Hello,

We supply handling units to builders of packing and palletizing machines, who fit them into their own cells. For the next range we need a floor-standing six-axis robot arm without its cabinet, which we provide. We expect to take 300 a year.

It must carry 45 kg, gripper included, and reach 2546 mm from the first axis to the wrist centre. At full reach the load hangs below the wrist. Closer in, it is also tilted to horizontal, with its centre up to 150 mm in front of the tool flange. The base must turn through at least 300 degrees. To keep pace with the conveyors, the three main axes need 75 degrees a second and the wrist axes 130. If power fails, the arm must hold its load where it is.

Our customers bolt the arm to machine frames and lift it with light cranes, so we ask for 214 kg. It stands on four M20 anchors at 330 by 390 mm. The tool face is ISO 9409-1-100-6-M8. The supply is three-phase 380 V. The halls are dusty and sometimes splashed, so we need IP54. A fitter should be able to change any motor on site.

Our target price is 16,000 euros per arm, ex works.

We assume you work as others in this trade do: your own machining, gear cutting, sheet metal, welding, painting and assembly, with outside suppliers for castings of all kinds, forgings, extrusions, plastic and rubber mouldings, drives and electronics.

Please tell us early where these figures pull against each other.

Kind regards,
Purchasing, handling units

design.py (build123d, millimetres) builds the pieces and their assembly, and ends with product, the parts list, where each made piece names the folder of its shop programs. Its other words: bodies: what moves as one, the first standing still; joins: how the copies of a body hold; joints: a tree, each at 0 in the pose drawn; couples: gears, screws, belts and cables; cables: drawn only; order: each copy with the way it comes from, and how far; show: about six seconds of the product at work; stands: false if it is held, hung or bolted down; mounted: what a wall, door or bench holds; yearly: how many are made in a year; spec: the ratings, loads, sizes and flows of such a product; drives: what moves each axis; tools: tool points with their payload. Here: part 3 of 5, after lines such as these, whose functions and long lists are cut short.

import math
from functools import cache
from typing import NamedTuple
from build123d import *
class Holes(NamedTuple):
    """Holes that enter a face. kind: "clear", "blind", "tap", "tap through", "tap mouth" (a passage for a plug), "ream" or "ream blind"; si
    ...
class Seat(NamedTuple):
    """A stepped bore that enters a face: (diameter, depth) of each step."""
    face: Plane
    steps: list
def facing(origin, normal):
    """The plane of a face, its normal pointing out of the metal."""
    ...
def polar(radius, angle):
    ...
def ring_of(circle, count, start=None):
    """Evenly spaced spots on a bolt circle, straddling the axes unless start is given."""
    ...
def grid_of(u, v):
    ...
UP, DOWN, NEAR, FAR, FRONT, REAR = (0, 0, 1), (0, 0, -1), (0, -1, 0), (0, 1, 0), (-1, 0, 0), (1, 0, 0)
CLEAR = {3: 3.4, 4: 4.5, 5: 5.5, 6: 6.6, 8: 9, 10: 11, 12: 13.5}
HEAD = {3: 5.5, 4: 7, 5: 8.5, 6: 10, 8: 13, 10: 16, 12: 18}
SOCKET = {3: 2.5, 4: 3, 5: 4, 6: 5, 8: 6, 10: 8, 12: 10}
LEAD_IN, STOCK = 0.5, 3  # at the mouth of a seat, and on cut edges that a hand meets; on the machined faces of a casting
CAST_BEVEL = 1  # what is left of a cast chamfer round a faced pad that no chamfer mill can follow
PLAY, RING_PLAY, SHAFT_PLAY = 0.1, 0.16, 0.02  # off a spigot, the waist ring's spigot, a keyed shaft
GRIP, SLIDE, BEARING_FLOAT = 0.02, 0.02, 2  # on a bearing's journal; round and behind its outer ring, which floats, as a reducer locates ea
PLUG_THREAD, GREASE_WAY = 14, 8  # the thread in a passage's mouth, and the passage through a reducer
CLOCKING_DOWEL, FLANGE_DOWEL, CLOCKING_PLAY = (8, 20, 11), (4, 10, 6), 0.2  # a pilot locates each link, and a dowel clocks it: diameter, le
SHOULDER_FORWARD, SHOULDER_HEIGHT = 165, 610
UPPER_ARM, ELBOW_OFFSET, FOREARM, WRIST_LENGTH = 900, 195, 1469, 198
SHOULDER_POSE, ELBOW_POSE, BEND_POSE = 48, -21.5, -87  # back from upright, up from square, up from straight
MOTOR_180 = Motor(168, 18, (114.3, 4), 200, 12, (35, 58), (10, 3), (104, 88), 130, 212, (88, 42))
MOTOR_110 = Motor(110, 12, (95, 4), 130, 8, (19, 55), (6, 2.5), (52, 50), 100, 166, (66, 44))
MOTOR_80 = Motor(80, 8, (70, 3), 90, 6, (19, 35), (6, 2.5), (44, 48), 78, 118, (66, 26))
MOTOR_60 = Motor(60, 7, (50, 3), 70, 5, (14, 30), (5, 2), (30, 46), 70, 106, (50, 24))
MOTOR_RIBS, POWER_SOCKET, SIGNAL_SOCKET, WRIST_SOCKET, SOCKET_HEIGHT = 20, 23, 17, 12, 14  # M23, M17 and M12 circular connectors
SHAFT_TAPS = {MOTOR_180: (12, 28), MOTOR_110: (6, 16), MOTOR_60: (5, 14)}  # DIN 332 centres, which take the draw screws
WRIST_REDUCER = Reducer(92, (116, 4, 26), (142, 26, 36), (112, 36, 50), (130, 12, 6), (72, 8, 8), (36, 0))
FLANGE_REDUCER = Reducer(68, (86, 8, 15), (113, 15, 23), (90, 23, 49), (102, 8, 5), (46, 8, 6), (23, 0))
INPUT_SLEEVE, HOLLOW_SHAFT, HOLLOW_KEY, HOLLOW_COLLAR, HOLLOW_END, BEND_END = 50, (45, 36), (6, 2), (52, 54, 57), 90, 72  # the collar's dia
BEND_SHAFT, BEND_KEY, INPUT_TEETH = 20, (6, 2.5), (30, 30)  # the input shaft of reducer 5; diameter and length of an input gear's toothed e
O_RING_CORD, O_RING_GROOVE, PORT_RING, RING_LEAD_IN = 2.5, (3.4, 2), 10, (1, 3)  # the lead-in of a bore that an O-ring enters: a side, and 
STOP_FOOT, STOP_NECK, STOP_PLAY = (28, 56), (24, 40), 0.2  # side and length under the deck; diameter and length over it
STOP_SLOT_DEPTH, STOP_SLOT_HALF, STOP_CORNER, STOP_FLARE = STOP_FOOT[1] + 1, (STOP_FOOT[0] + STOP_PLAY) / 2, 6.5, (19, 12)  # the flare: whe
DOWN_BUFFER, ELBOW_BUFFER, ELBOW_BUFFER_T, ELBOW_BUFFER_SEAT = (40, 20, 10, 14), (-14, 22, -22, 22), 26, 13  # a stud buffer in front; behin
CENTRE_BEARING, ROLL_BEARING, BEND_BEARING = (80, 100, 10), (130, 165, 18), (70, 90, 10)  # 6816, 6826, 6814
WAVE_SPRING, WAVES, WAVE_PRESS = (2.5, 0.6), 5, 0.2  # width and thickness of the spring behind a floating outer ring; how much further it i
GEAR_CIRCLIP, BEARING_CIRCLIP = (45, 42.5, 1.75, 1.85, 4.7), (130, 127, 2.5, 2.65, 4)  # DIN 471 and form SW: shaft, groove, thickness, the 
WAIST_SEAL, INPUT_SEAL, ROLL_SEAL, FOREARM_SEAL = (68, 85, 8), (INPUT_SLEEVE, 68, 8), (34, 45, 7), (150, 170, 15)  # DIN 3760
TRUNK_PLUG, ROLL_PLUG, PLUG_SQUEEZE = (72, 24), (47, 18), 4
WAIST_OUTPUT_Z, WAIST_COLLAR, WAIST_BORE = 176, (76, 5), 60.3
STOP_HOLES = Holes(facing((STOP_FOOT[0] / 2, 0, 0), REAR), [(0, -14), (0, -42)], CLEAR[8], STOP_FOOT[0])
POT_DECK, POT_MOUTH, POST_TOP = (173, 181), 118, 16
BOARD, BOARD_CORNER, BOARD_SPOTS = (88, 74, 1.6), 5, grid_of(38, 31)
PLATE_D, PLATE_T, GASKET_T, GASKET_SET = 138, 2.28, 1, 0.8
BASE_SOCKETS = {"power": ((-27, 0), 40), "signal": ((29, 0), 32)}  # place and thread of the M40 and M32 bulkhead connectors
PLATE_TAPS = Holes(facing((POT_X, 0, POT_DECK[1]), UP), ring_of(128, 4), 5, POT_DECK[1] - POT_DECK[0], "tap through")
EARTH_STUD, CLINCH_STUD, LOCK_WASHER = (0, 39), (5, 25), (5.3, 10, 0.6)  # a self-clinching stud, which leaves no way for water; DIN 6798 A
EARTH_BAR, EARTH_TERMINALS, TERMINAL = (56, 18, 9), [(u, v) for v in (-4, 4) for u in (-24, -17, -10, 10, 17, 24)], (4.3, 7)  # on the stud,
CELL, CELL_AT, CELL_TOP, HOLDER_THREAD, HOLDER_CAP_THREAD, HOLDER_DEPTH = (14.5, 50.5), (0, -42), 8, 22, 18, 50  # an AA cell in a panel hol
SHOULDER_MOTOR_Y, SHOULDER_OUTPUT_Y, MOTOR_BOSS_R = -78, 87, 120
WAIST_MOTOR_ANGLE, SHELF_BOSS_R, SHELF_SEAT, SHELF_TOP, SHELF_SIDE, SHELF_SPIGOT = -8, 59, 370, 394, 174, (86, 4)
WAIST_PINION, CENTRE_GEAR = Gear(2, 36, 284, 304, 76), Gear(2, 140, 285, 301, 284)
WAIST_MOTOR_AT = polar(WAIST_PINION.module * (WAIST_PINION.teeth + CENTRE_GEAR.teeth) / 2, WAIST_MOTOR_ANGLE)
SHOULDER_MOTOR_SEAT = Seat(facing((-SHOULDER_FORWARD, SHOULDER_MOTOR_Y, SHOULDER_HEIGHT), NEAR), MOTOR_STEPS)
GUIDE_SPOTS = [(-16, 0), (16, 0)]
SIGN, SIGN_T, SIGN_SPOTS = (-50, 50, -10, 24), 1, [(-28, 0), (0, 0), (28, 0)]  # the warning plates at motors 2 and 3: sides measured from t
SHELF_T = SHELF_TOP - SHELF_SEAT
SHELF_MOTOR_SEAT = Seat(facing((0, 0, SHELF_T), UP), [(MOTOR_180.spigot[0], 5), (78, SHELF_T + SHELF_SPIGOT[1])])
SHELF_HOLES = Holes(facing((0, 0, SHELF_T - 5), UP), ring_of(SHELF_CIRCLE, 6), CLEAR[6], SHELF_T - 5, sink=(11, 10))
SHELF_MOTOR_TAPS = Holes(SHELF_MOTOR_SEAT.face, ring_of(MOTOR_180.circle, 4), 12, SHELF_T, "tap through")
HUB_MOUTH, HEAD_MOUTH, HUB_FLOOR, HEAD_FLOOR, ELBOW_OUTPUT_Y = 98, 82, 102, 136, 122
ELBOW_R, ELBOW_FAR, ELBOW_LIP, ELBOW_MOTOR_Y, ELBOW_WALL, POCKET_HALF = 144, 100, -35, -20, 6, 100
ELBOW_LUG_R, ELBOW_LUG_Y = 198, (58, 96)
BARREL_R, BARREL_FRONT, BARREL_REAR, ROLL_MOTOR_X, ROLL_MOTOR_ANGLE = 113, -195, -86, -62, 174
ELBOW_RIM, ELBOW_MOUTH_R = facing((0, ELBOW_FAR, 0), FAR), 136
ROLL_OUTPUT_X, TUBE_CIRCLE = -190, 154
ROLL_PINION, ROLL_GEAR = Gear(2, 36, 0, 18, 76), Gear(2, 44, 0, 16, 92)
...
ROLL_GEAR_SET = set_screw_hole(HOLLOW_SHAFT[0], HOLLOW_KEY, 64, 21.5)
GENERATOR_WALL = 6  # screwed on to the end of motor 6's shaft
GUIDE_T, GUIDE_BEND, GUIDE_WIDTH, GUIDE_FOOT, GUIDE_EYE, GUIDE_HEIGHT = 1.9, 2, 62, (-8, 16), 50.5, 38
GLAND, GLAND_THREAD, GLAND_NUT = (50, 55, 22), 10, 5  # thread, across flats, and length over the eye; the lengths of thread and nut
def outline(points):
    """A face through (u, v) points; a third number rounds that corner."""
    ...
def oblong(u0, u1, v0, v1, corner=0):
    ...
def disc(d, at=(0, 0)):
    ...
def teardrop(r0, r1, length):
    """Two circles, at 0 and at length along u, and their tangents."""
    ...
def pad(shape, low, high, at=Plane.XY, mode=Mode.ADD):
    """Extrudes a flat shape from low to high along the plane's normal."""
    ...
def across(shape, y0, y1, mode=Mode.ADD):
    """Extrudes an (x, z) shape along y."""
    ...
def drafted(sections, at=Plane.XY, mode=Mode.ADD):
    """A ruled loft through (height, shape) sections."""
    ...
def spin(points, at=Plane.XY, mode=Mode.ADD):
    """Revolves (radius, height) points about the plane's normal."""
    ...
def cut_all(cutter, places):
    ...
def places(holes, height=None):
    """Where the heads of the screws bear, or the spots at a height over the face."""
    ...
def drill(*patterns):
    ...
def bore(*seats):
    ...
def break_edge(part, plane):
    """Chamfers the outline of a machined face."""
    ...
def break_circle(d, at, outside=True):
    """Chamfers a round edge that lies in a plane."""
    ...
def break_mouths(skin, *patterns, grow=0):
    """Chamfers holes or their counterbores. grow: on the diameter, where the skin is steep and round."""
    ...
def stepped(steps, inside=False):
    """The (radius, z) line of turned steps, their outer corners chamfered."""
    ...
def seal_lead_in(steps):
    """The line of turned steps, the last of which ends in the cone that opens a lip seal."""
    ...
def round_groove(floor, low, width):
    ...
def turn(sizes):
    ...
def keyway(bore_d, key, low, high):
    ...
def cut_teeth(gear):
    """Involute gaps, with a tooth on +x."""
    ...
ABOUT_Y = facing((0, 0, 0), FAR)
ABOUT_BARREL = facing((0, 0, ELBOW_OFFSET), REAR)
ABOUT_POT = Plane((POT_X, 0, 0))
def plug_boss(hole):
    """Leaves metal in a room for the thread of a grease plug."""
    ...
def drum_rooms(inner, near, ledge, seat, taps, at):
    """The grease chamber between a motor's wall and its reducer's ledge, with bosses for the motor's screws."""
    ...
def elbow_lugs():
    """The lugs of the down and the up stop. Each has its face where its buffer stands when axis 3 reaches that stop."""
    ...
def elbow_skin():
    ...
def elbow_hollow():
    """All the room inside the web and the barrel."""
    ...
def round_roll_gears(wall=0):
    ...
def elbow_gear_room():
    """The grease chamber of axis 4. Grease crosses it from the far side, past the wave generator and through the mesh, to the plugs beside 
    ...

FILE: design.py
@cache
def elbow_dry_room():
    """Round the grease chamber, and down the web. The down stop's lug runs on through it to the drum."""
    with BuildPart() as room:
        add(elbow_hollow())
        pad(round_roll_gears(ROLL_ROOM_WALL), BARREL_FRONT, ROLL_MOTOR_X, ABOUT_BARREL, Mode.SUBTRACT)
        plug_boss(ELBOW_PLUGS[2])
        across(elbow_lugs()[0], *ELBOW_LUG_Y, Mode.SUBTRACT)
        across([disc(ELBOW_PRINT_D, spot) for spot in ELBOW_PRINTS], 72, ELBOW_FAR + 20)
    return room.part


@cache
def elbow_drum_room():
    inner = ELBOW_R - ELBOW_WALL - 1
    with BuildPart() as room:
        drum_rooms((113, inner - 4), ELBOW_MOTOR_Y, ELBOW_LEDGE, ELBOW_SEAT, ELBOW_MOTOR_TAPS, ABOUT_Y)
        plug_boss(ELBOW_PLUGS[3])
        spin([(0, ELBOW_LEDGE), (114, ELBOW_LEDGE), (119, ELBOW_LEDGE - 8, 3), (inner - 2, ELBOW_LEDGE - 8, 4), (ELBOW_MOUTH_R, ELBOW_FAR), (inner, ELBOW_FAR + 20), (0, ELBOW_FAR + 20)], ABOUT_Y)
    return room.part


def make_elbow_housing():
    with BuildPart() as elbow:
        add(elbow_skin())
        add([elbow_gear_room(), elbow_dry_room(), elbow_drum_room()], mode=Mode.SUBTRACT)
        break_circle(2 * ELBOW_R, ELBOW_RIM)
        break_circle(2 * ELBOW_MOUTH_R, ELBOW_RIM, outside=False)
        bore(ELBOW_MOTOR_SEAT, ELBOW_SEAT, ROLL_SEAT, ROLL_MOTOR_SEAT, ROLL_SEAL_SEAT)
        drill(ELBOW_MOTOR_TAPS, ELBOW_CASE_TAPS, ROLL_CASE_TAPS, TUBE_TAPS, ROLL_MOTOR_TAPS, ELBOW_GUIDE_TAPS, ELBOW_DRESS_TAP, ELBOW_EYE, ELBOW_MARK, ELBOW_DRAIN, *ELBOW_PLUGS)
        break_mouths(elbow_skin(), *ELBOW_PLUGS, grow=PORT_EDGE)
        break_mouths(elbow_skin(), ELBOW_EYE)
    return elbow.part


TUBE_ROOT = [(TUBE_FLANGE_R, TUBE_FLANGE, 4), (103, TUBE_FLANGE + 1, 2), (102, TUBE_FLANGE + 9, 4), (TUBE_R, TUBE_FLANGE + 12, 8)]
TUBE_OUTSIDE = [(TUBE_FLANGE_R - LEAD_IN, 0), (TUBE_FLANGE_R, LEAD_IN), *TUBE_ROOT, (TUBE_R, TUBE_LENGTH - LEAD_IN), (TUBE_R - LEAD_IN, TUBE_LENGTH)]
TUBE_INSIDE = [(TUBE_R - TUBE_WALL, TUBE_LENGTH - TUBE_SEAT_LENGTH - 8), (TUBE_R - TUBE_WALL, TUBE_LEDGE)]
TUBE_SEAL_FLOOR = TUBE_LENGTH - FOREARM_SEAL[2] - LEAD_IN
TUBE_SEATS = stepped([(TUBE_SEAT, TUBE_LENGTH - TUBE_SEAT_LENGTH, TUBE_SEAL_FLOOR), (FOREARM_SEAL[1], TUBE_SEAL_FLOOR, TUBE_LENGTH)], True)[2:]


def make_rear_tube():
    spigot_r = TUBE_SPIGOT[0] / 2
    with BuildPart() as tube:
        spin(
            [(TUBE_MOUTH / 2, -TUBE_SPIGOT[1]), (spigot_r - LEAD_IN, -TUBE_SPIGOT[1]), (spigot_r, LEAD_IN - TUBE_SPIGOT[1]), (spigot_r, 0), *TUBE_OUTSIDE]
            + [*TUBE_SEATS[::-1], (TUBE_SEAT / 2, TUBE_LENGTH - TUBE_SEAT_LENGTH), *TUBE_INSIDE, (TUBE_MOUTH / 2, TUBE_LEDGE)]
        )
        drill(TUBE_HOLES, TUBE_MARK)
    return tube.part


TORQUE_GROOVE = TORQUE_SHOULDER - ROLL_BEARING[2] - BEARING_CIRCLIP[3]
TORQUE_JOURNAL = TORQUE_GROOVE - CIRCLIP_LAND
TORQUE_FRONT = seal_lead_in([(ROLL_BEARING[0] + ROLL_GRIP, TORQUE_JOURNAL, TORQUE_SHOULDER), (138, TORQUE_SHOULDER, TORQUE_SHOULDER + 2), (TORQUE_HEAD[0], TORQUE_SHOULDER + 2, TORQUE_LENGTH)])
TORQUE_REAR_BORE = stepped([(WRIST_REDUCER.output, -3, 0), (ROLL_COLLAR[0], 0, ROLL_COLLAR[1]), (TORQUE_MOUTH, ROLL_COLLAR[1], TORQUE_LEDGE)], True)[:-2] + [(TORQUE_MOUTH / 2, TORQUE_LEDGE)]
TORQUE_WAIST = [(TORQUE_D / 2 + 2, -3), (TORQUE_D / 2 + 2, 24, 20), (TORQUE_D / 2, 40, 20), (TORQUE_D / 2, TORQUE_JOURNAL - 24, 20)]
TORQUE_FRONT_BORE = [(TORQUE_BORE / 2, TORQUE_JOURNAL - 20, 20), (TORQUE_HEAD_BORE / 2, TORQUE_JOURNAL, 20), (TORQUE_HEAD_BORE / 2, TORQUE_LENGTH)]


def make_torque_tube():
    """Its bearing's inner ring lies between a shoulder and a circlip."""
    with BuildPart() as tube:
        spin(TORQUE_WAIST + TORQUE_FRONT + [*TORQUE_REAR_BORE, (TORQUE_BORE / 2, TORQUE_LEDGE), *TORQUE_FRONT_BORE][::-1])
        round_groove(BEARING_CIRCLIP[1], TORQUE_GROOVE, BEARING_CIRCLIP[3])
        drill(TORQUE_HOLES, TORQUE_CLOCKING, FORK_TAPS, TORQUE_DOWEL_HOLES)
    return tube.part

def near_outline(inset=0):
    return teardrop(CHEEK_R - inset, CHEEK_R - inset, CHEEK_LENGTH)


def far_outline(inset=0):
    return teardrop(BOSS_R - inset, CHEEK_R - inset, CHEEK_LENGTH)


def fork_gap(grow=0):
    half, end = GAP_HALF + grow, GAP_END + grow
    return outline([(-120, -half), (end, -half, 12 + grow), (end, half, 42 + grow), (-120, half)])


def fork_neck(wall):
    """The blend from the fork's back into the front tube."""
    rows = [(225, 100, 65), (255, 90, 66), (285, 77, 67), (315, 70, STEM_R - 0.2), (345, STEM_R - 0.3, STEM_R - 0.4)]
    return loft([Plane.YZ.offset(x) * Face(Wire([Edge.make_ellipse(wide - wall, high - wall)])) for x, wide, high in rows])


@cache
def fork_skin():
    root, half = FORK_END - STEM_FLANGE, FLUTE[1] / 2
    with BuildPart() as skin:
        across(near_outline(), NEAR_RIM, 30)
        drafted([(-30, near_outline()), (-GAP_HALF, far_outline()), (-FAR_RIM, far_outline())], Plane.XZ)
        pad(fork_gap(), -120, 120, mode=Mode.SUBTRACT)
        fork_neck(0)
        spin([(0, 215), (STEM_R, 215), (STEM_R, root - 2, 9), (STEM_FLANGE_R, root - 1, 6), (STEM_FLANGE_R, FORK_END - CAST_BEVEL), (STEM_FLANGE_R - CAST_BEVEL, FORK_END), (0, FORK_END)], Plane.YZ)
        for spot in places(STEM_TAPS):
            spin([(0, -24), (10.7, -24), (10, 0, 3), (0, 0)], Plane(spot))
        spin([(0, -26), (10, -26), (10, 0, 2), (0, 0)], FORK_PLUG.face)
        spin([(0, -2), (6, -2), (5.5, 6, 2), (0, 6)], facing((FORK_STUD[0], GAP_HALF, FORK_STUD[1]), NEAR))
        flute = outline([(root, -half, FLUTE_CORNER), (root, half, FLUTE_CORNER), (root - FLUTE[0], half, half), (root - FLUTE[0], -half, half)])
        cut_all(pad(flute, FLUTE_FLOOR, STEM_FLANGE_R + 5, mode=Mode.PRIVATE), [Rot(22.5 + 45 * k, 0, 0) for k in range(len(FORK_HOLES.spots))])
    return skin.part


@cache
def fork_room():
    w, flutes_from = FORK_WALL, FORK_END - STEM_FLANGE - FLUTE[0]
    with BuildPart() as room:
        across(near_outline(w), NEAR_RIM - 20, 34)
        drafted([(-34, near_outline(w)), (-GAP_HALF - 4, far_outline(w)), (-FAR_RIM - 20, far_outline(w))], Plane.XZ)
        pad(fork_gap(w), -120, 120, mode=Mode.SUBTRACT)
        fork_neck(w)
        spin([(0, 215), (STEM_R - STEM_WALL, 215), (STEM_R - STEM_WALL, flutes_from - 40, 20), (STEM_ROOT_BORE, flutes_from - 4, 20), (STEM_ROOT_BORE, FORK_END + 30), (0, FORK_END + 30)], Plane.YZ)
        across(disc(150), GAP_HALF, BEND_LEDGE, Mode.SUBTRACT)
        across(disc(118), TRUNNION_Y, -GAP_HALF, Mode.SUBTRACT)
        across(oblong(-BOSS_R, -60, FORK_PLUG.face.origin.Z - 10, FORK_PLUG.face.origin.Z + 10), GAP_HALF, BEND_LEDGE, Mode.SUBTRACT)
        pad([Pos(*spot) * oblong(-26, 12, -16, 16, 5) for spot in COUPLING_TAPS.spots], -COUPLING_TAPS.depth, 0, COUPLING_TAPS.face, Mode.SUBTRACT)
        across([oblong(BEND_MOTOR_X - 25, BEND_MOTOR_X + 25, low, high, 5) for low, high in ((43, 90), (-90, -43))], BEND_PLATE_Y - 10, BEND_PLATE_Y, Mode.SUBTRACT)
        across([disc(13, spot) for spot in NEAR_SPOTS], NEAR_RIM, NEAR_RIM + 17, Mode.SUBTRACT)
        across([disc(13, spot) for spot in FAR_SPOTS], FAR_RIM - 17, FAR_RIM, Mode.SUBTRACT)
    return room.part


def make_fork():
    with BuildPart() as fork:
        add(fork_skin())
        break_edge(fork.part, NEAR_COVER_TAPS.face)
        break_edge(fork.part, FAR_COVER_TAPS.face)
        add(fork_room(), mode=Mode.SUBTRACT)
        bore(BEND_SEAT, TRUNNION_SEAT)
        drill(BEND_CASE_TAPS, TRUNNION_TAPS, BEND_PLATE_TAPS, NEAR_COVER_TAPS, FAR_COVER_TAPS, FORK_HOLES, FORK_DOWEL_HOLE, FORK_CLOCKING_HOLE, STEM_TAPS, COUPLING_TAPS, FORK_PLUG, FORK_VENT, *FORK_MARKS)
    return fork.part


@cache
def belt_cover_skin():
    with BuildPart() as skin:
        drafted([(0, far_outline()), (BELT_COVER_T, far_outline(0.8))])
        fillet(skin.edges().group_by(Axis.Z)[-1], 3)
    return skin.part


@cache
def belt_cover_room():
    with BuildPart() as room:
        drafted([(-10, far_outline(FORK_WALL - 0.5)), (BELT_COVER_T - BELT_COVER_WALL, far_outline(FORK_WALL + 0.5))])
        fillet(room.edges().group_by(Axis.Z)[-1], 3)
        for spot in FAR_SPOTS:
            spin([(0, -10), (6.5, -10), (7.5, BELT_COVER_T), (0, BELT_COVER_T)], Plane((*spot, 0)), Mode.SUBTRACT)
    return room.part


def make_belt_cover():
    with BuildPart() as cover:
        add(belt_cover_skin())
        break_edge(cover.part, Plane.XY)
        add(belt_cover_room(), mode=Mode.SUBTRACT)
        drill(BELT_COVER_HOLES)
        break_mouths(belt_cover_skin(), BELT_COVER_HOLES)
    return cover.part


@cache
def tilt_skin():
    with BuildPart() as skin:
        spin([(0, -TILT_HALF), (TILT_R, -TILT_HALF, 6), (TILT_R, TILT_HALF, 6), (0, TILT_HALF)], ABOUT_Y)
        spin([(0, -NOSE_JOINT), (NOSE_R - 1, -NOSE_JOINT), (NOSE_R, 1 - NOSE_JOINT), (NOSE_R, -104, 20), (NOSE_R - 4, -88, 20), (NOSE_R - 6, 0), (0, 0)])
        drafted([(-9, oblong(-11, 11, -8, 8, 4)), (0, oblong(-10, 10, -7, 7, 3))], TILT_PAD)
    return skin.part


@cache
def tilt_room():
    near = TILT_BEARING_SEAT.steps[1][1] - TILT_HALF
    with BuildPart() as room:
        spin([(0, near), (TILT_R - TILT_WALL, near, 5), (TILT_R - TILT_WALL, TILT_FLOOR, 5), (0, TILT_FLOOR)], ABOUT_Y)
        spin([(0, NOSE_SEAT.steps[0][1] - NOSE_JOINT), (NOSE_SPIGOT[0] / 2, NOSE_SEAT.steps[0][1] - NOSE_JOINT), (NOSE_R - 10, -90, 10), (NOSE_R - 11, -62, 10), (50, -48), (0, -48)])
    return room.part


def make_tilt_housing():
    with BuildPart() as housing:
        add(tilt_skin())
        add(tilt_room(), mode=Mode.SUBTRACT)
        bore(TILT_PILOT, TILT_BEARING_SEAT, NOSE_SEAT)
        drill(TILT_HOLES, TILT_CLOCKING, NOSE_TAPS, TILT_MARK)
    return housing.part


# Turned pieces


def cable_sleeve(sizes, floor):
    """Keeps grease from the cables: an O-ring in the reducer's bore at its collar, and a lip seal on its other end."""
    with BuildPart() as sleeve:
        spin(seal_lead_in(sizes[0]) + stepped(sizes[1], True)[::-1])
        round_groove(floor, SLEEVE_GROOVE, O_RING_GROOVE[0])
    return sleeve.part


def make_waist_sleeve():
    return cable_sleeve(WAIST_SLEEVE_TURNED, WAIST_SLEEVE_FLOOR)


def make_roll_sleeve():
    return cable_sleeve(ROLL_SLEEVE_TURNED, ROLL_SLEEVE_FLOOR)


def drawn_pinion(sizes, gear, key, relief):
    """Drawn on to the end of its motor's shaft by a screw. Its DIN 6885 keyway runs out in a relief at the bore's floor."""
    outside, bores = sizes
    (hole_d, low, floor), (bore_d, _, top) = bores
    spin([*stepped(outside), *stepped(bores, True)[:-4:-1], (hole_d / 2, floor), (hole_d / 2, low)])
    pad(disc(relief[0]), floor, floor + relief[1], mode=Mode.SUBTRACT)
    keyway(bore_d, key, floor + relief[1], top)
    cut_teeth(gear)


def make_waist_pinion():
    with BuildPart() as pinion:
        drawn_pinion(WAIST_PINION_TURNED, WAIST_PINION, MOTOR_180.key, PINION_RELIEF)
        bore(PINION_SINK)
    return pinion.part


def make_roll_pinion():
    with BuildPart() as pinion:
        drawn_pinion(ROLL_PINION_TURNED, ROLL_PINION, MOTOR_110.key, ROLL_PINION_RELIEF)
    return pinion.part


def make_roll_gear():
    """It sits between its shaft's collar and a circlip. The set screw only takes up the key's play."""
    with BuildPart() as wheel:
        turn(ROLL_GEAR_TURNED)
        cut_teeth(ROLL_GEAR)
        keyway(HOLLOW_SHAFT[0], HOLLOW_KEY, 0, ROLL_GEAR_WIDTH)
        drill(ROLL_GEAR_SET)
    return wheel.part


def make_centre_gear():
    with BuildPart() as gear:
        turn(CENTRE_GEAR_TURNED)
        drill(GEAR_HOLES, GEAR_WINDOWS)
        cut_teeth(CENTRE_GEAR)
    return gear.part


def stop_foot(grow=0):
    half = STOP_FOOT[0] / 2 + grow
    return outline([(u, v, grow + (STOP_CORNER + 0.5 if u < 0 else 2)) for u, v in grid_of(half, half)])


def make_stop_pin():
    with BuildPart() as pin:
        pad(stop_foot(), -STOP_FOOT[1], 0)
        spin([(0, 0), *STOP_PIN_TURNED, (0, STOP_NECK[1])])
        drill(STOP_HOLES)
    return pin.part


def make_trunnion():
    with BuildPart() as trunnion:
        turn(TRUNNION_TURNED)
        drill(TRUNNION_HOLES)
    return trunnion.part


def nose_ring_bore():
    r = FLANGE_REDUCER.rear[0] / 2
    return [(r + RING_LEAD_IN[0], -NOSE_END), (r, RING_LEAD_IN[1] - NOSE_END), *stepped(NOSE_RING_TURNED[1], True)[2:]]


def make_nose_ring():
    with BuildPart() as ring:
        spin(stepped(NOSE_RING_TURNED[0]) + nose_ring_bore()[::-1])
        face_groove(FLANGE_MOTOR_RING, FLANGE_MOTOR_Z, -1)
        drill(NOSE_HOLES, FLANGE_CASE_TAPS, FLANGE_MOTOR_TAPS, NOSE_INLET)
    return ring.part


def make_nose_cap():
    with BuildPart() as cap:
        turn(NOSE_CAP_TURNED)
        drill(CAP_HOLES, CAP_MARK)
    return cap.part


def make_tool_flange():
    with BuildPart() as flange:
        turn(TOOL_FLANGE_TURNED)
        drill(TOOL_TAPS, TOOL_PIN, FLANGE_HOLES, FLANGE_OUTLET, FLANGE_CLOCKING, FLANGE_MARK)
    return flange.part


# Milled and laser-cut pieces


def shelf_outline():
    return oblong(-SHELF_SIDE / 2, SHELF_SIDE / 2, -SHELF_SIDE / 2, SHELF_SIDE / 2, 10)


def make_motor_shelf():
    spigot_r, low = (SHELF_SPIGOT[0] - PLAY) / 2, -SHELF_SPIGOT[1]
    with BuildPart() as shelf:
        pad(shelf_outline(), 0, SHELF_T)
        spin([(0, 0), (spigot_r, 0), (spigot_r, low + LEAD_IN), (spigot_r - LEAD_IN, low), (0, low)])
        bore(SHELF_MOTOR_SEAT)
        drill(SHELF_HOLES, SHELF_MOTOR_TAPS)
    return shelf.part


def make_wrist_cover():
    with BuildPart() as cover:
        pad(near_outline(), 0, COVER_T)
        fillet(cover.edges().group_by(Axis.Z)[-1], COVER_EDGE)
        break_edge(cover.part, Plane.XY)
        pad(near_outline(COVER_POCKET[0]), 0, COVER_POCKET[1], mode=Mode.SUBTRACT)
        break_mouths(cover.part, COVER_HOLES)
        drill(COVER_HOLES)
    return cover.part


def bend_plate_flat():
    length, height, corner = BEND_PLATE
    with BuildSketch() as flat:
        RectangleRounded(length, height, corner)
        with Locations(*BEND_PLATE_TAPS.spots):
            SlotCenterToCenter(BELT_TRAVEL, CLEAR[6], mode=Mode.SUBTRACT)
    return flat.sketch


BEND_MOTOR_SEAT = Seat(facing((0, 0, 0), DOWN), [(MOTOR_80.spigot[0], BEND_PLATE_T)])
BEND_MOTOR_TAPS = Holes(BEND_MOTOR_SEAT.face, ring_of(MOTOR_80.circle, 4), MOTOR_80.screw, BEND_PLATE_T, "tap through")


def make_motor_plate():
    with BuildPart() as plate:
        extrude(bend_plate_flat(), BEND_PLATE_T)
        bore(BEND_MOTOR_SEAT)
        drill(BEND_MOTOR_TAPS)
    return plate.part


def connector_plate_flat():
    with BuildSketch() as flat:
        Circle(PLATE_D / 2)
        for spot, thread in BASE_SOCKETS.values():
            with Locations(spot):
                Circle(thread / 2 + 0.25, mode=Mode.SUBTRACT)
        with Locations(CELL_AT):
            Circle(HOLDER_THREAD / 2 + 0.25, mode=Mode.SUBTRACT)
        with Locations(EARTH_STUD):
            Circle(CLINCH_STUD[0] / 2, mode=Mode.SUBTRACT)
        with Locations(*PLATE_TAPS.spots):
            Circle(CLEAR[5] / 2, mode=Mode.SUBTRACT)
    return flat.sketch


def make_connector_plate():
    with BuildPart() as plate:
        extrude(connector_plate_flat(), PLATE_T)
    return plate.part


def gasket_flat(outer, inner, spots, screw):
    """A band with a tab round each screw."""
    with BuildSketch() as flat:
        add(outer)
        add(inner, mode=Mode.SUBTRACT)
        with Locations(*spots):
            Circle(screw / 2 + 4.5)
            Circle(CLEAR[screw] / 2, mode=Mode.SUBTRACT)
        add(outer, mode=Mode.INTERSECT)
    return flat.sketch


def gasket(flat, thickness):
    with BuildPart() as sheet:
        extrude(flat, thickness, dir=UP)
    return sheet.part


def wrist_gasket_flat():
    return gasket_flat(near_outline(0.3), near_outline(FORK_WALL), NEAR_SPOTS, 4)


def belt_gasket_flat():
    return gasket_flat(far_outline(0.3), far_outline(FORK_WALL), FAR_SPOTS, 4)


def pot_gasket_flat():
    return gasket_flat(disc(PLATE_D + 2), disc(POT_MOUTH + 2), PLATE_TAPS.spots, 5)


def nose_gasket_flat():
    return disc(2 * CAP_R + 3) - disc(FLANGE_REDUCER.flange[0] + 1)


def make_wrist_gasket():
    return gasket(wrist_gasket_flat(), GASKET_T)


def make_belt_gasket():
    return gasket(belt_gasket_flat(), GASKET_T)


def make_pot_gasket():
    return gasket(pot_gasket_flat(), GASKET_T)


def make_nose_gasket():
    return gasket(nose_gasket_flat(), 2 * GASKET_T)


GUIDE_EYE_AT = facing((0, GUIDE_FOOT[1], GUIDE_HEIGHT), FAR)


def make_cable_guide():
    (toe, heel), t, half = GUIDE_FOOT, GUIDE_T, GUIDE_WIDTH / 2
    with BuildPart() as guide:
        pad(outline([(toe, 0), (heel + t, 0, GUIDE_BEND + t), (heel + t, GUIDE_HEIGHT), (heel, GUIDE_HEIGHT), (heel, t, GUIDE_BEND), (toe, t)]), -half, half, Plane.YZ)
        pad(disc(GUIDE_WIDTH), 0, t, GUIDE_EYE_AT)
        pad(disc(GUIDE_EYE), 0, t, GUIDE_EYE_AT, Mode.SUBTRACT)
        pad([disc(CLEAR[6], spot) for spot in GUIDE_SPOTS], 0, t, mode=Mode.SUBTRACT)
    return guide.part


def make_encoder_board():
    length, width, thickness = BOARD
    with BuildPart() as board:
        pad(oblong(-length / 2, length / 2, -width / 2, width / 2, BOARD_CORNER), 0, thickness)
        pad([disc(3.2, spot) for spot in BOARD_SPOTS], 0, thickness, mode=Mode.SUBTRACT)
    return board.part




def hexagon(across_flats):
    return outline([polar(across_flats / math.sqrt(3), 60 * k) for k in range(6)])


def hex_socket(across_flats, top, depth):
    pad(hexagon(across_flats), top - depth, top, mode=Mode.SUBTRACT)


@cache
def cap_screw(d, length):
    """ISO 4762."""
    with BuildPart() as screw:
        spin([(0, -length), (0.45 * d, -length), (d / 2, 0.05 * d - length), (d / 2, 0), (HEAD[d] / 2, 0), (HEAD[d] / 2, 0.9 * d), (HEAD[d] / 2 - 0.09 * d, d), (0, d)])
        hex_socket(SOCKET[d], d, 0.55 * d)
    return screw.part


def clinch_stud(d, length):
    with BuildPart() as stud:
        spin([(0, 0), (d / 2, 0), (d / 2, length - 0.6), (d / 2 - 0.6, length), (0, length)])
    return stud.part


def set_screw(d):
    """ISO 4026, 6 long."""
    with BuildPart() as screw:
        spin([(0, -6), (d / 2 - 0.5, -6), (d / 2, -5.5), (d / 2, 0), (0, 0)])
        hex_socket(d / 2, 0, 2.3)
    return screw.part


def hex_nut(d, across_flats, height):
    with BuildPart() as nut:
        pad(hexagon(across_flats), 0, height)
        pad(disc(d), 0, height, mode=Mode.SUBTRACT)
    return nut.part


def washer(inner, outer, thickness):
    with BuildPart() as ring:
        pad(disc(outer) - disc(inner), 0, thickness)
    return ring.part


def grease_plug():
    with BuildPart() as plug:
        spin([(0, -10), (4.5, -10), (5, -9.5), (5, 0), (7, 0), (7, 3, 0.6), (0, 3)])
        hex_socket(5, 3, 5)
    return plug.part


def headless_plug():
    """DIN 906."""
    with BuildPart() as plug:
        spin([(0, -10), (5.5, -10), (6, -9.5), (6, 0), (0, 0)])
        hex_socket(6, 0, 5)
    return plug.part


def vent():
    r = (FORK_VENT.d + 0.2) / 2
    with BuildPart() as plug:
        spin([(2, -FORK_WALL - 1), (r - 0.5, -FORK_WALL - 1), (r, -FORK_WALL), (r, 0), (7, 0), (7, 3, 1.5), (0, 3), (0, 1), (2, 1)])
    return plug.part


def dowel(d, length):
    """ISO 2338."""
    with BuildPart() as pin:
        spin([(0, 0), (d / 2, 0, d / 16), (d / 2, length, d / 8), (0, length)])
    return pin.part


def stud_buffer(d, height, stud, length):
    with BuildPart() as block:
        spin([(0, -length), (stud / 2, -length), (stud / 2, 0), (d / 2, 0), (d / 2, height, 3), (0, height)])
    return block.part


def block_buffer():
    with BuildPart() as block:
        pad(oblong(*ELBOW_BUFFER, 4), 0, ELBOW_BUFFER_T)
        fillet(block.edges().group_by(Axis.Z)[-1], 3)
        drill(Holes(Plane.XY.offset(ELBOW_BUFFER_T), [(0, 0)], CLEAR[8], ELBOW_BUFFER_T, sink=(14, ELBOW_BUFFER_T - ELBOW_BUFFER_SEAT)))
    return block.part


def circlip(sizes):
    """DIN 471, as it sits in its groove."""
    _, floor, thickness, _, width = sizes
    lugs = [(floor / 2 + width / 2, side * width) for side in (1, -1)]
    with BuildPart() as ring:
        pad(disc(floor + 1.4 * width, (-0.3 * width, 0)), 0, thickness)
        pad([disc(1.2 * width, spot) for spot in lugs], 0, thickness)
        for shapes in (disc(floor), oblong(0, floor, -width / 2, width / 2), [disc(width / 2.5, spot) for spot in lugs]):
            pad(shapes, 0, thickness, mode=Mode.SUBTRACT)
    return ring.part


def plain_circlip(sizes):
    """Form SW: without lugs, and so low that it bears on a thin bearing's inner ring alone."""
    _, floor, thickness, _, width = sizes
    with BuildPart() as ring:
        pad(disc(floor + 2 * width), 0, thickness)
        for shape in (disc(floor), oblong(0, floor, -width, width)):
            pad(shape, 0, thickness, mode=Mode.SUBTRACT)
    return ring.part


def o_ring(inner):
    with BuildPart() as ring:
        Torus((inner + O_RING_CORD) / 2, O_RING_CORD / 2)
    return ring.part


def lip_seal(sizes):
    r, outer, width = sizes[0] / 2, sizes[1] / 2, sizes[2]
    with BuildPart() as seal:
        spin([(r + 0.6, 0), (outer, 0), (outer, width), (outer - 1.5, width), (outer - 1.5, 2), (r + 2.5, 2), (r + 2.5, width - 1), (r + 0.8, width - 1), (r - 0.1, width - 2.5)])
    return seal.part


def lane_holes(lanes):
    return [disc(d, (u, v)) for d, u, v in lanes]


def press_seal(sizes, lanes):
    """Slit from its rim to each hole, so that it goes round cables that have their plugs; the slits and its pressure plates are not drawn."""
    r, end, length = (sizes[0] + PLUG_SQUEEZE) / 2, sizes[0] / 2 - LEAD_IN, sizes[1]
    with BuildPart() as seal:
        spin([(0, 0), (end, 0), (r, 4), (r, length - 4), (end, length), (0, length)])
        pad(lane_holes(lanes), 0, length, mode=Mode.SUBTRACT)
    return seal.part


def cable_gland(lanes):
    """A split gland with its rubber insert."""
    d, across_flats, length = GLAND
    with BuildPart() as gland:
        spin([(0, -GLAND_THREAD), (d / 2, -GLAND_THREAD), (d / 2, 0), (across_flats / 2 - 1, 0), (across_flats / 2 - 1, length, 5), (0, length)])
        pad(hexagon(across_flats), 0, length / 2)
        pad(lane_holes(lanes), -GLAND_THREAD, length, mode=Mode.SUBTRACT)
    return gland.part


def coupling_halves():
    """An M12 cable socket, and the plug whose nut is screwed on to it. They meet at z = 0."""
    (d, length), r = COUPLING, WRIST_SOCKET / 2
    with BuildPart() as socket:
        spin([(0, -length), (d / 2, -length, 2), (d / 2, 0), (r, 0), (r, 9), (0, 9)])
    with BuildPart() as plug:
        spin([(r, 1), (d / 2 + 0.5, 1, 0.5), (d / 2 + 0.5, 13, 0.5), (d / 2, 13), (d / 2, length, 2), (0, length), (0, 9), (r, 9)])
    return socket.part, plug.part


def twin_clamp():
    """DIN 3015-3, its two halves drawn as one."""
    length, width, height = COUPLING_CLAMP
    with BuildPart() as clamp:
        pad(oblong(-length / 2, length / 2, -width / 2, width / 2, 2), 0, height)
        pad([disc(COUPLING[0], (side * COUPLING_APART / 2, height / 2)) for side in (1, -1)], -length / 2, length / 2, Plane.YZ, Mode.SUBTRACT)
        drill(COUPLING_CLAMP_HOLE)
    return clamp.part


def warning_plate():
    with BuildPart() as plate:
        pad(oblong(*SIGN, 3), 0, SIGN_T)
        pad([disc(CLEAR[6], spot) for spot in SIGN_SPOTS], 0, SIGN_T, mode=Mode.SUBTRACT)
    return plate.part


def earth_bar():
    """One terminal for each conductor, which enters from below; the terminals' screws are not drawn."""
    length, width, height = EARTH_BAR
    with BuildPart() as bar:
        pad(oblong(-length / 2, length / 2, -width / 2, width / 2, 1) - disc(CLEAR[5]), 0, height)
        pad([disc(TERMINAL[0], spot) for spot in EARTH_TERMINALS], 0, TERMINAL[1], mode=Mode.SUBTRACT)
    return bar.part


def cell_holder_parts():
    """The holder, which hangs in the plate from z = 0 down; the cell; and the cap with its seal."""
    r, cap_r, bore_r, floor = HOLDER_THREAD / 2, HOLDER_CAP_THREAD / 2, CELL[0] / 2 + 0.25, CELL_TOP - CELL[1]
    with BuildPart() as holder:
        spin([(0, -HOLDER_DEPTH), (r - 1.5, -HOLDER_DEPTH, 2), (r - 1.5, -14), (r, -14), (r, 0), (r + 3, 0), (r + 3, 4), (cap_r, 4), (cap_r, -5), (bore_r, -5), (bore_r, floor), (0, floor)])
    with BuildPart() as cell:
        spin([(0, floor), (CELL[0] / 2, floor, 0.5), (CELL[0] / 2, CELL_TOP - 1, 0.5), (2.5, CELL_TOP - 1), (2.5, CELL_TOP), (0, CELL_TOP)])
    with BuildPart() as cap:
        spin([(bore_r, -3), (cap_r, -3), (cap_r, 4), (r + 2, 4), (r + 2, CELL_TOP + 4, 1.5), (0, CELL_TOP + 4), (0, CELL_TOP), (bore_r, CELL_TOP)])
    return holder.part, cell.part, cap.part

def timing_pulley(sizes, gear, key, set_screw):
    """A stock T5 pulley, with its bore, keyway and set screw hole finished."""
    (width, depth), r, lean = T5_GROOVE, gear.tip / 2, math.tan(math.radians(T5_FLANK))
    groove = outline([(r + 1, width / 2 + lean), (r - depth, width / 2 - lean * depth), (r - depth, lean * depth - width / 2), (r + 1, -width / 2 - lean)])
    with BuildPart() as pulley:
        turn(sizes)
        pad([Rot(0, 0, (k + 0.5) * 360 / gear.teeth) * groove for k in range(gear.teeth)], gear.low, gear.high, mode=Mode.SUBTRACT)
        keyway(sizes[1][0][0], key, *sizes[1][0][1:])
        drill(set_screw)
    return pulley.part


def bearing_rings(sizes):
    """The inner ring with its row of balls, and the outer ring."""
    r, outer, width = sizes[0] / 2, sizes[1] / 2, sizes[2]
    middle, ball = (r + outer) / 2, 0.28 * (outer - r)
    with BuildPart() as inner_ring:
        spin([(r, 0, 0.5), (middle - 0.75 * ball, 0), (middle - 0.75 * ball, width), (r, width, 0.5)])
        with Locations((0, 0, width / 2)):
            Torus(middle, ball)
    with BuildPart() as outer_ring:
        spin([(middle + 0.75 * ball, 0), (outer, 0, 0.5), (outer, width, 0.5), (middle + 0.75 * ball, width)])
        with Locations((0, 0, width / 2)):
            Torus(middle, ball + 0.04, mode=Mode.SUBTRACT)
    return inner_ring.part, outer_ring.part


def wave_spring(sizes):
    """Preloads a floating bearing, and keeps its outer ring from creeping in the aluminium."""
    (width, thickness), outer = WAVE_SPRING, sizes[1] / 2 - 0.1
    rise = BEARING_FLOAT + 2 * WAVE_PRESS - thickness
    angles = [360 * k / (8 * WAVES) for k in range(8 * WAVES)]
    rims = [Edge.make_spline([(*polar(r, a), rise * math.sin(math.radians(WAVES * a / 2)) ** 2 - WAVE_PRESS) for a in angles], periodic=True, parameters=list(range(len(angles) + 1))) for r in (outer - width, outer)]
    with BuildPart() as spring:
        extrude(Face.make_surface_from_curves(*rims), thickness, dir=UP)
    return spring.part


def motor_section(m):
    """The square body, its corners channelled for the flange screws."""
    half, corner = m.side / 2, 0.17 * m.side
    with BuildSketch() as section:
        add(outline([p for k in range(4) for p in [tuple((Rot(0, 0, 90 * k) * Pos(u, v)).position)[:2] for u, v in ((half, half - corner), (half - corner, half))]]))
        with Locations(*ring_of(m.circle, 4)):
            Circle(HEAD[m.screw] / 2 + 0.25 * m.screw, mode=Mode.SUBTRACT)
    return section.sketch


def socket_threads(m):
    """The threads of the power and the encoder socket. Motors 5 and 6 have leads instead, whose plugs lie under the wrist cover."""
    return (POWER_SOCKET, SIGNAL_SOCKET) if m.side > 100 else ()


def socket_places(m):
    """The power and the encoder socket; z points out, and x the way that the cable leaves."""
    return [Plane((m.side / 2, y, m.brake_end - 26), x_dir=DOWN, z_dir=REAR).location for y in (21, -17)]


def lead_ends(m):
    """Where the power and the encoder lead leave the back of a wrist motor's lead block."""
    return [Vector(m.side / 2 + 5.5, y, m.brake_end - 2) for y in (6, -6)]


@cache
def motor_parts(m):
    """Stator frame, rotor, brake housing and encoder. The flange's face is z = 0, and the shaft points to -z."""
    (shaft_d, shaft_length), (rotor_d, rotor_length), (cap_d, cap_length) = m.shaft, m.rotor, m.cap
    half, core_from, tail = m.side / 2, m.stator_end - rotor_length - 8, 0.6 * shaft_d
    with BuildPart() as stator:
        pad(oblong(-half - 1, half + 1, -half - 1, half + 1, 0.09 * m.side), 0, m.flange)
        pad(disc(m.spigot[0] - PLAY), -m.spigot[1] + (m.spigot[1] > 3), 0)
        extrude(Plane.XY.offset(m.flange) * motor_section(m), m.stator_end - m.flange, dir=UP)
        spin([(0, -6), (shaft_d / 2 + 0.04, -6), (shaft_d / 2 + 0.04, core_from - 1), (rotor_d / 2 + 0.6, core_from - 1), (rotor_d / 2 + 0.6, m.stator_end - 7), (tail / 2 + 0.04, m.stator_end - 7), (tail / 2 + 0.04, m.stator_end), (0, m.stator_end)], mode=Mode.SUBTRACT)
        pad([disc(CLEAR[m.screw], spot) for spot in ring_of(m.circle, 4)], 0, m.flange, mode=Mode.SUBTRACT)
    with BuildPart() as rotor:
        spin([(0, -shaft_length), (shaft_d / 2 - 1, -shaft_length), ((shaft_d - SHAFT_PLAY) / 2, 1 - shaft_length), ((shaft_d - SHAFT_PLAY) / 2, core_from), (rotor_d / 2, core_from), (rotor_d / 2, m.stator_end - 8), (tail / 2, m.stator_end - 8), (tail / 2, m.brake_end + 10), (0, m.brake_end + 10)])
        pad(oblong(0, shaft_d / 2 + m.key[1], -m.key[0] / 2, m.key[0] / 2), 2 - shaft_length, -7)
        if m in SHAFT_TAPS:
            pad(disc(SHAFT_TAPS[m][0]), -shaft_length, SHAFT_TAPS[m][1] - shaft_length, mode=Mode.SUBTRACT)
    with BuildPart() as brake:
        extrude(Plane.XY.offset(m.stator_end) * motor_section(m), m.brake_end - m.stator_end, dir=UP)
        if m.side > 100:
            rib = across(outline([(cap_d / 2, m.brake_end), (half - 2, m.brake_end), (half - 2, m.brake_end + 0.04 * m.side), (cap_d / 2 + 6, m.brake_end + 0.1 * m.side), (cap_d / 2, m.brake_end + 0.1 * m.side)]), -0.017 * m.side, 0.017 * m.side, Mode.PRIVATE)
            add([Rot(0, 0, 360 * k / MOTOR_RIBS) * rib for k in range(MOTOR_RIBS)])
            pad([disc(0.13 * m.side, spot) for spot in grid_of(0.42 * m.side, 0.27 * m.side)], m.brake_end, m.brake_end + 0.11 * m.side)
            pad(disc(cap_d + 12), m.brake_end, m.brake_end + 0.1 * m.side + 1)
            for place, thread in zip(socket_places(m), socket_threads(m)):
                pad(oblong(-thread / 2 - 6, thread / 2 + 6, -thread / 2 - 6, thread / 2 + 6, 3), 0, 5, Plane(place))
                pad(disc(thread), 5, SOCKET_HEIGHT, Plane(place))
            pad(disc(cap_d), m.brake_end, m.brake_end + 30, mode=Mode.SUBTRACT)
        else:
            pad(oblong(half, half + 11, -13, 13, 2), m.brake_end - 22, m.brake_end - 2)
        pad(disc(tail + 1), m.stator_end, m.brake_end, mode=Mode.SUBTRACT)
    with BuildPart() as encoder:
        spin([(tail / 2 + 0.5, m.brake_end), (cap_d / 2, m.brake_end), (cap_d / 2, m.brake_end + cap_length, 4), (0, m.brake_end + cap_length), (0, m.brake_end + 11), (tail / 2 + 0.5, m.brake_end + 11)])
    return stator.part, rotor.part, brake.part, encoder.part


def plug_outlet(thread):
    """Where the cable leaves an angled plug."""
    return Vector(thread + 8, 0, SOCKET_HEIGHT + 0.85 * thread)


def angled_plug(thread):
    """An angled circular plug with its coupling nut."""
    r, outlet = thread / 2 + 2.5, plug_outlet(thread)
    with BuildPart() as plug:
        spin([(thread / 2, 6), (r + 1, 6, 1), (r + 1, SOCKET_HEIGHT + 6, 1), (r - 1, SOCKET_HEIGHT + 6), (r - 1, outlet.Z + r - 1, 3), (0, outlet.Z + r - 1), (0, SOCKET_HEIGHT), (thread / 2, SOCKET_HEIGHT)])
        spin([(0, 0), (r - 3, 0), (r - 3, outlet.X, 2), (0, outlet.X)], facing((0, 0, outlet.Z), REAR))
    return plug.part


def bulkhead_socket(thread):
    r = thread / 2
    with BuildPart() as socket:
        spin([(0, -22), (r, -22), (r, 0), (r + 4, 0), (r + 4, 3), (r, 3), (r, 18), (r - 2, 18), (r - 2, 6), (0, 6)])
        pad(oblong(r - 4, r - 1, -1.5, 1.5), 6, 17)
    return socket.part


def output_spots(r):
    circle, count, _ = r.output_screws
    return ring_of(circle, count, 0 if count % 2 else None)


def output_depth(r):
    return 2 * r.output_screws[2] + 1


def case_groove(r, side):
    """The O-ring groove in the flange's face that seats: side 1 toward the output, 2 toward the input. Gives its inner diameter and the face's height."""
    return (r.front if side == 1 else r.rear)[0] + 1, r.flange[side]


def face_groove(inner, z, way, spot=(0, 0)):
    width, depth = O_RING_GROOVE
    spin([(inner / 2, z), (inner / 2 + width, z), (inner / 2 + width, z + way * depth), (inner / 2, z + way * depth)], Plane((*spot, 0)), Mode.SUBTRACT)


def reducer_dowel(r):
    return FLANGE_DOWEL if r == FLANGE_REDUCER else CLOCKING_DOWEL


def output_holes(r):
    pad([disc(r.output_screws[2], spot) for spot in output_spots(r)], 0, output_depth(r), mode=Mode.SUBTRACT)
    pad(disc(reducer_dowel(r)[0], r.dowel), 0, reducer_dowel(r)[2], mode=Mode.SUBTRACT)


def reducer_case(r, inside, side=None):
    with BuildPart() as case:
        spin(stepped([(r.front[0] - PLAY, *r.front[1:]), r.flange, (r.rear[0] - PLAY, *r.rear[1:])]) + inside[::-1])
        pad([disc(CLEAR[r.case_screws[2]], spot) for spot in ring_of(*r.case_screws[:2])], *r.flange[1:], mode=Mode.SUBTRACT)
        if side:
            face_groove(*case_groove(r, side), 1 if side == 1 else -1)
    return case.part


def carrier_groove(r):
    return r.output - 12


def cycloidal_parts(r, side, bore_steps):
    """The pin housing, and the carrier that runs in it between two angular contact bearings."""
    big, waist, low, high, end = (r.output - PLAY) / 2, r.output / 2 - 9, 0.35 * r.rear[2], 0.7 * r.rear[2], r.rear[2]
    case = reducer_case(r, [(big + 0.05, r.front[1]), (big + 0.05, low + 0.05), (waist + 0.5, low + 0.05), (waist + 0.5, high - 0.05), (big + 0.05, high - 0.05), (big + 0.05, end)], side)
    with BuildPart() as carrier:
        spin([(big - 1, 0), (big, 1), (big, low), (waist, low), (waist, high), (big, high), (big, end)] + [(d / 2, z) for d, *span in bore_steps[::-1] for z in span[::-1]])
        output_holes(r)
        pad(disc(GREASE_WAY, r.port), 0, end, mode=Mode.SUBTRACT)
        face_groove(carrier_groove(r), 0, 1)
        face_groove(PORT_RING, 0, 1, r.port)
    return case, carrier.part


def centre_input():
    """The hollow input gear of the waist reducer, with the flange for the centre gear."""
    top = GEAR_FLANGE[1] - WAIST_OUTPUT_Z
    with BuildPart() as shaft:
        spin([(36, 62), (45, 62), (45, top - 12), ((GEAR_FLANGE[0] - PLAY) / 2, top - 12), ((GEAR_FLANGE[0] - PLAY) / 2, top), (36, top)])
        pad([disc(6, spot) for spot in GEAR_HOLES.spots], top - 12, top, mode=Mode.SUBTRACT)
    return shaft.part


def input_gear():
    """The input gear of a solid reducer, drawn on to the end of its motor's shaft by a screw; its teeth are not drawn."""
    (shaft_d, shaft_length), (teeth_d, teeth_length), hole_r = MOTOR_180.shaft, INPUT_TEETH, CLEAR[SHAFT_TAPS[MOTOR_180][0]] / 2
    tip = -shaft_length - teeth_length
    with BuildPart() as gear:
        spin([(shaft_d / 2, -5), (INPUT_SLEEVE / 2, -5), (INPUT_SLEEVE / 2, -shaft_length - 4, 3), (teeth_d / 2, -shaft_length - 4), (teeth_d / 2, tip), (hole_r, tip), (hole_r, -shaft_length), (shaft_d / 2, -shaft_length)])
        keyway(shaft_d, MOTOR_180.key, -shaft_length, -5)
    return gear.part


def solid_reducer_parts(r):
    """Its carrier is bored for the input gear and the head of that gear's screw."""
    end = r.rear[2]
    return cycloidal_parts(r, 2, [(0, 0, end - 44), (INPUT_TEETH[0] + 0.2, end - 44, end - 6), (INPUT_SLEEVE + 6, end - 6, end)])


def grease_ways(cup, hub, low, high):
    pad([disc(9, spot) for spot in ring_of((cup + hub) / 2, 6)], low, high, mode=Mode.SUBTRACT)


def strain_wave_parts(r, side, cup, hub, through):
    """The case with circular spline and crossed roller bearing, and the output flange with the flexspline. A hollow unit is open to the grease behind it."""
    big, deep, end = (r.output - PLAY) / 2, output_depth(r) + 3, r.rear[2]
    race = [(big, deep - 8), (big + 3, deep - 5), (big, deep - 2)]
    mouth = [(through / 2, RING_LEAD_IN[1]), (through / 2 + RING_LEAD_IN[0], 0)] if through else [(0, 0)]
    with BuildPart() as case:
        add(reducer_case(r, [(big + 0.05, r.front[1]), *[(u + 0.05, z) for u, z in race], (big + 0.05, deep + 0.5), (cup / 2 + 0.2, deep + 0.5), (cup / 2 + 0.2, end - 4), (hub / 2 + 0.05, end - 4), (hub / 2 + 0.05, end)], side))
        if through:
            grease_ways(cup, hub, end - 4, end)
    with BuildPart() as output:
        spin([*mouth, (big - 0.5, 0), (big, 0.5), *race, (big, deep), (cup / 2, deep), (cup / 2, end - 5), (cup / 2 - 1, end - 5), (cup / 2 - 1, deep), (through / 2, deep)])
        output_holes(r)
    return case.part, output.part


def hollow_wave_generator(cup):
    r, inner, end = (HOLLOW_SHAFT[0] - SHAFT_PLAY) / 2, HOLLOW_SHAFT[1] / 2, WRIST_REDUCER.rear[2]
    (collar_d, collar_from, shoulder), groove = HOLLOW_COLLAR, HOLLOW_COLLAR[2] + ROLL_GEAR_WIDTH
    with BuildPart() as generator:
        spin([(inner, 21), (r, 21), (r, end - 17), (cup / 2 - 1.1, end - 17), (cup / 2 - 1.1, end - 5), (r, end - 5), (r, HOLLOW_END - 0.5), (r - 0.5, HOLLOW_END), (inner, HOLLOW_END)])
        spin([(r, collar_from), (collar_d / 2, collar_from), (collar_d / 2, shoulder), (r, shoulder)])
        round_groove(GEAR_CIRCLIP[1], groove, GEAR_CIRCLIP[3])
        pad(oblong(inner + 1, HOLLOW_SHAFT[0] / 2 + HOLLOW_KEY[1], -HOLLOW_KEY[0] / 2, HOLLOW_KEY[0] / 2), shoulder + 1, groove - 2)
        grease_ways(cup, HOLLOW_SHAFT[0], end - 17, end - 5)
    return generator.part


def bend_reducer_parts(cup):
    """A sealed unit with an input shaft, packed with grease by its maker. The port in its case feeds the crossed roller bearing. Its output slips over the tilt housing's dowel."""
    case, output = strain_wave_parts(WRIST_REDUCER, None, cup, BEND_SHAFT, 0)
    r, end, (_, y, z) = (BEND_SHAFT - SHAFT_PLAY) / 2, WRIST_REDUCER.rear[2], FORK_PLUG.face.origin
    with BuildPart() as ported:
        add(case)
        pad(disc(5, (-z, y - BEND_OUTPUT_Y)), -WRIST_REDUCER.front[0] / 2, -30, Plane.YZ, Mode.SUBTRACT)
    with BuildPart() as opened:
        add(output)
        pad(disc(CLOCKING_DOWEL[0] + CLOCKING_PLAY, WRIST_REDUCER.dowel), 0, CLOCKING_DOWEL[2], mode=Mode.SUBTRACT)
    with BuildPart() as generator:
        spin([(0, end - 17), (cup / 2 - 1.1, end - 17), (cup / 2 - 1.1, end - 5), (r, end - 5), (r, BEND_END - 0.5), (r - 0.5, BEND_END), (0, BEND_END)])
        pad(oblong(0, BEND_SHAFT / 2 + BEND_KEY[1], -BEND_KEY[0] / 2, BEND_KEY[0] / 2), end + 2, BEND_END - 1)
    return ported.part, opened.part, generator.part


def flange_reducer_parts(cup, hub):
    """Grooved for an O-ring round its rear and one in its output face."""
    case, output = strain_wave_parts(FLANGE_REDUCER, None, cup, hub, 16)
    with BuildPart() as grooved_case:
        add(case)
        round_groove(*FLANGE_CASE_RING, O_RING_GROOVE[0])
    with BuildPart() as grooved_output:
        add(output)
        face_groove(FLANGE_OUTPUT_RING, 0, 1)
    return grooved_case.part, grooved_output.part


def keyed_wave_generator(cup, hub):
    end, tip = FLANGE_REDUCER.rear[2], FLANGE_MOTOR_Z - MOTOR_60.shaft[1] - FLANGE_OUTPUT_Z
    shaft_r, hole_r = MOTOR_60.shaft[0] / 2, CLEAR[SHAFT_TAPS[MOTOR_60][0]] / 2
    with BuildPart() as generator:
        spin([(shaft_r, tip), (hole_r, tip), (hole_r, tip - GENERATOR_WALL), (hub / 2, tip - GENERATOR_WALL), (hub / 2, tip), (cup / 2 - 1.1, tip), (cup / 2 - 1.1, end - 5), (hub / 2, end - 5), (hub / 2, end), (shaft_r, end)])
        keyway(MOTOR_60.shaft[0], MOTOR_60.key, tip, end)
        grease_ways(cup, hub, tip, end - 5)
    return generator.part


def timing_belt():
    """T5, 16 wide, 630 long; drawn without its teeth."""
    with BuildPart() as belt:
        across(teardrop(BEND_PULLEY.tip / 2 + BELT_BACK, MOTOR_PULLEY.tip / 2 + BELT_BACK, BEND_MOTOR_X), *BELT_Y)
        across(teardrop(BEND_PULLEY.tip / 2, MOTOR_PULLEY.tip / 2, BEND_MOTOR_X), *BELT_Y, Mode.SUBTRACT)
    return belt.part



GROUND = Location()
ARM = Pos(-SHOULDER_FORWARD, 0, SHOULDER_HEIGHT) * Rot(0, SHOULDER_POSE, 0)
ELBOW = ARM * Pos(0, 0, UPPER_ARM) * Rot(0, ELBOW_POSE, 0)
WRIST = ELBOW * Pos(-FOREARM, 0, ELBOW_OFFSET)
TILT = WRIST * Rot(0, 90 + BEND_POSE, 0)
POT = ABOUT_POT.location
PLATE = POT * Pos(0, 0, POT_DECK[1] + GASKET_SET)
SHELF = Pos(*WAIST_MOTOR_AT, SHELF_SEAT)
TUBE = ELBOW * ROLL_SEAT.face.location
TORQUE = ELBOW * facing((ROLL_OUTPUT_X, 0, ELBOW_OFFSET), FRONT).location
NEAR_COVER, FAR_COVER = WRIST * NEAR_COVER_TAPS.face.location, WRIST * FAR_COVER_TAPS.face.location
BEND_MOUNT = WRIST * BEND_PLATE_TAPS.face.location
TRUNNION = WRIST * facing((0, TRUNNION_Y, 0), FAR).location
WAIST_SLEEVE = Pos(0, 0, WAIST_OUTPUT_Z - WAIST_COLLAR[1])
FLIP = Rot(180, 0, 0)

MOTOR_1 = SHELF * Pos(0, 0, SHELF_T) * Rot(0, 0, 180)
MOTOR_2 = SHOULDER_MOTOR_SEAT.face.location * Rot(0, 0, 90)
MOTOR_3 = ELBOW * ELBOW_MOTOR_SEAT.face.location * Rot(0, 0, 90)
MOTOR_4 = ELBOW * ROLL_MOTOR_SEAT.face.location
MOTOR_5 = BEND_MOUNT * FLIP
MOTOR_6 = TILT * Pos(0, 0, FLANGE_MOTOR_Z) * Rot(0, 0, 90)
REDUCER_1 = Pos(0, 0, WAIST_OUTPUT_Z)
REDUCER_2 = facing((-SHOULDER_FORWARD, SHOULDER_OUTPUT_Y, SHOULDER_HEIGHT), NEAR).location
CARRIER_2 = ARM * facing((0, SHOULDER_OUTPUT_Y, 0), NEAR).location
REDUCER_3 = ELBOW * facing((0, ELBOW_OUTPUT_Y, 0), NEAR).location
CARRIER_3 = ARM * facing((0, ELBOW_OUTPUT_Y, UPPER_ARM), NEAR).location
REDUCER_4 = ELBOW * facing((ROLL_OUTPUT_X, 0, ELBOW_OFFSET), REAR).location
REDUCER_5, OUTPUT_5 = (link * facing((0, BEND_OUTPUT_Y, 0), FAR).location for link in (WRIST, TILT))
REDUCER_6 = TILT * Pos(0, 0, FLANGE_OUTPUT_Z)
ROLL_SLEEVE = REDUCER_4 * Pos(0, 0, -ROLL_COLLAR[1])

# Each pair of gears is turned so that a tooth of the wheel meets a gap of the pinion
CENTRE_TURN = Rot(0, 0, WAIST_MOTOR_ANGLE)
WAIST_PINION_AT = Pos(*WAIST_MOTOR_AT) * Rot(0, 0, WAIST_MOTOR_ANGLE + 180 / WAIST_PINION.teeth)
ROTOR_1 = WAIST_PINION_AT * Pos(0, 0, SHELF_TOP)
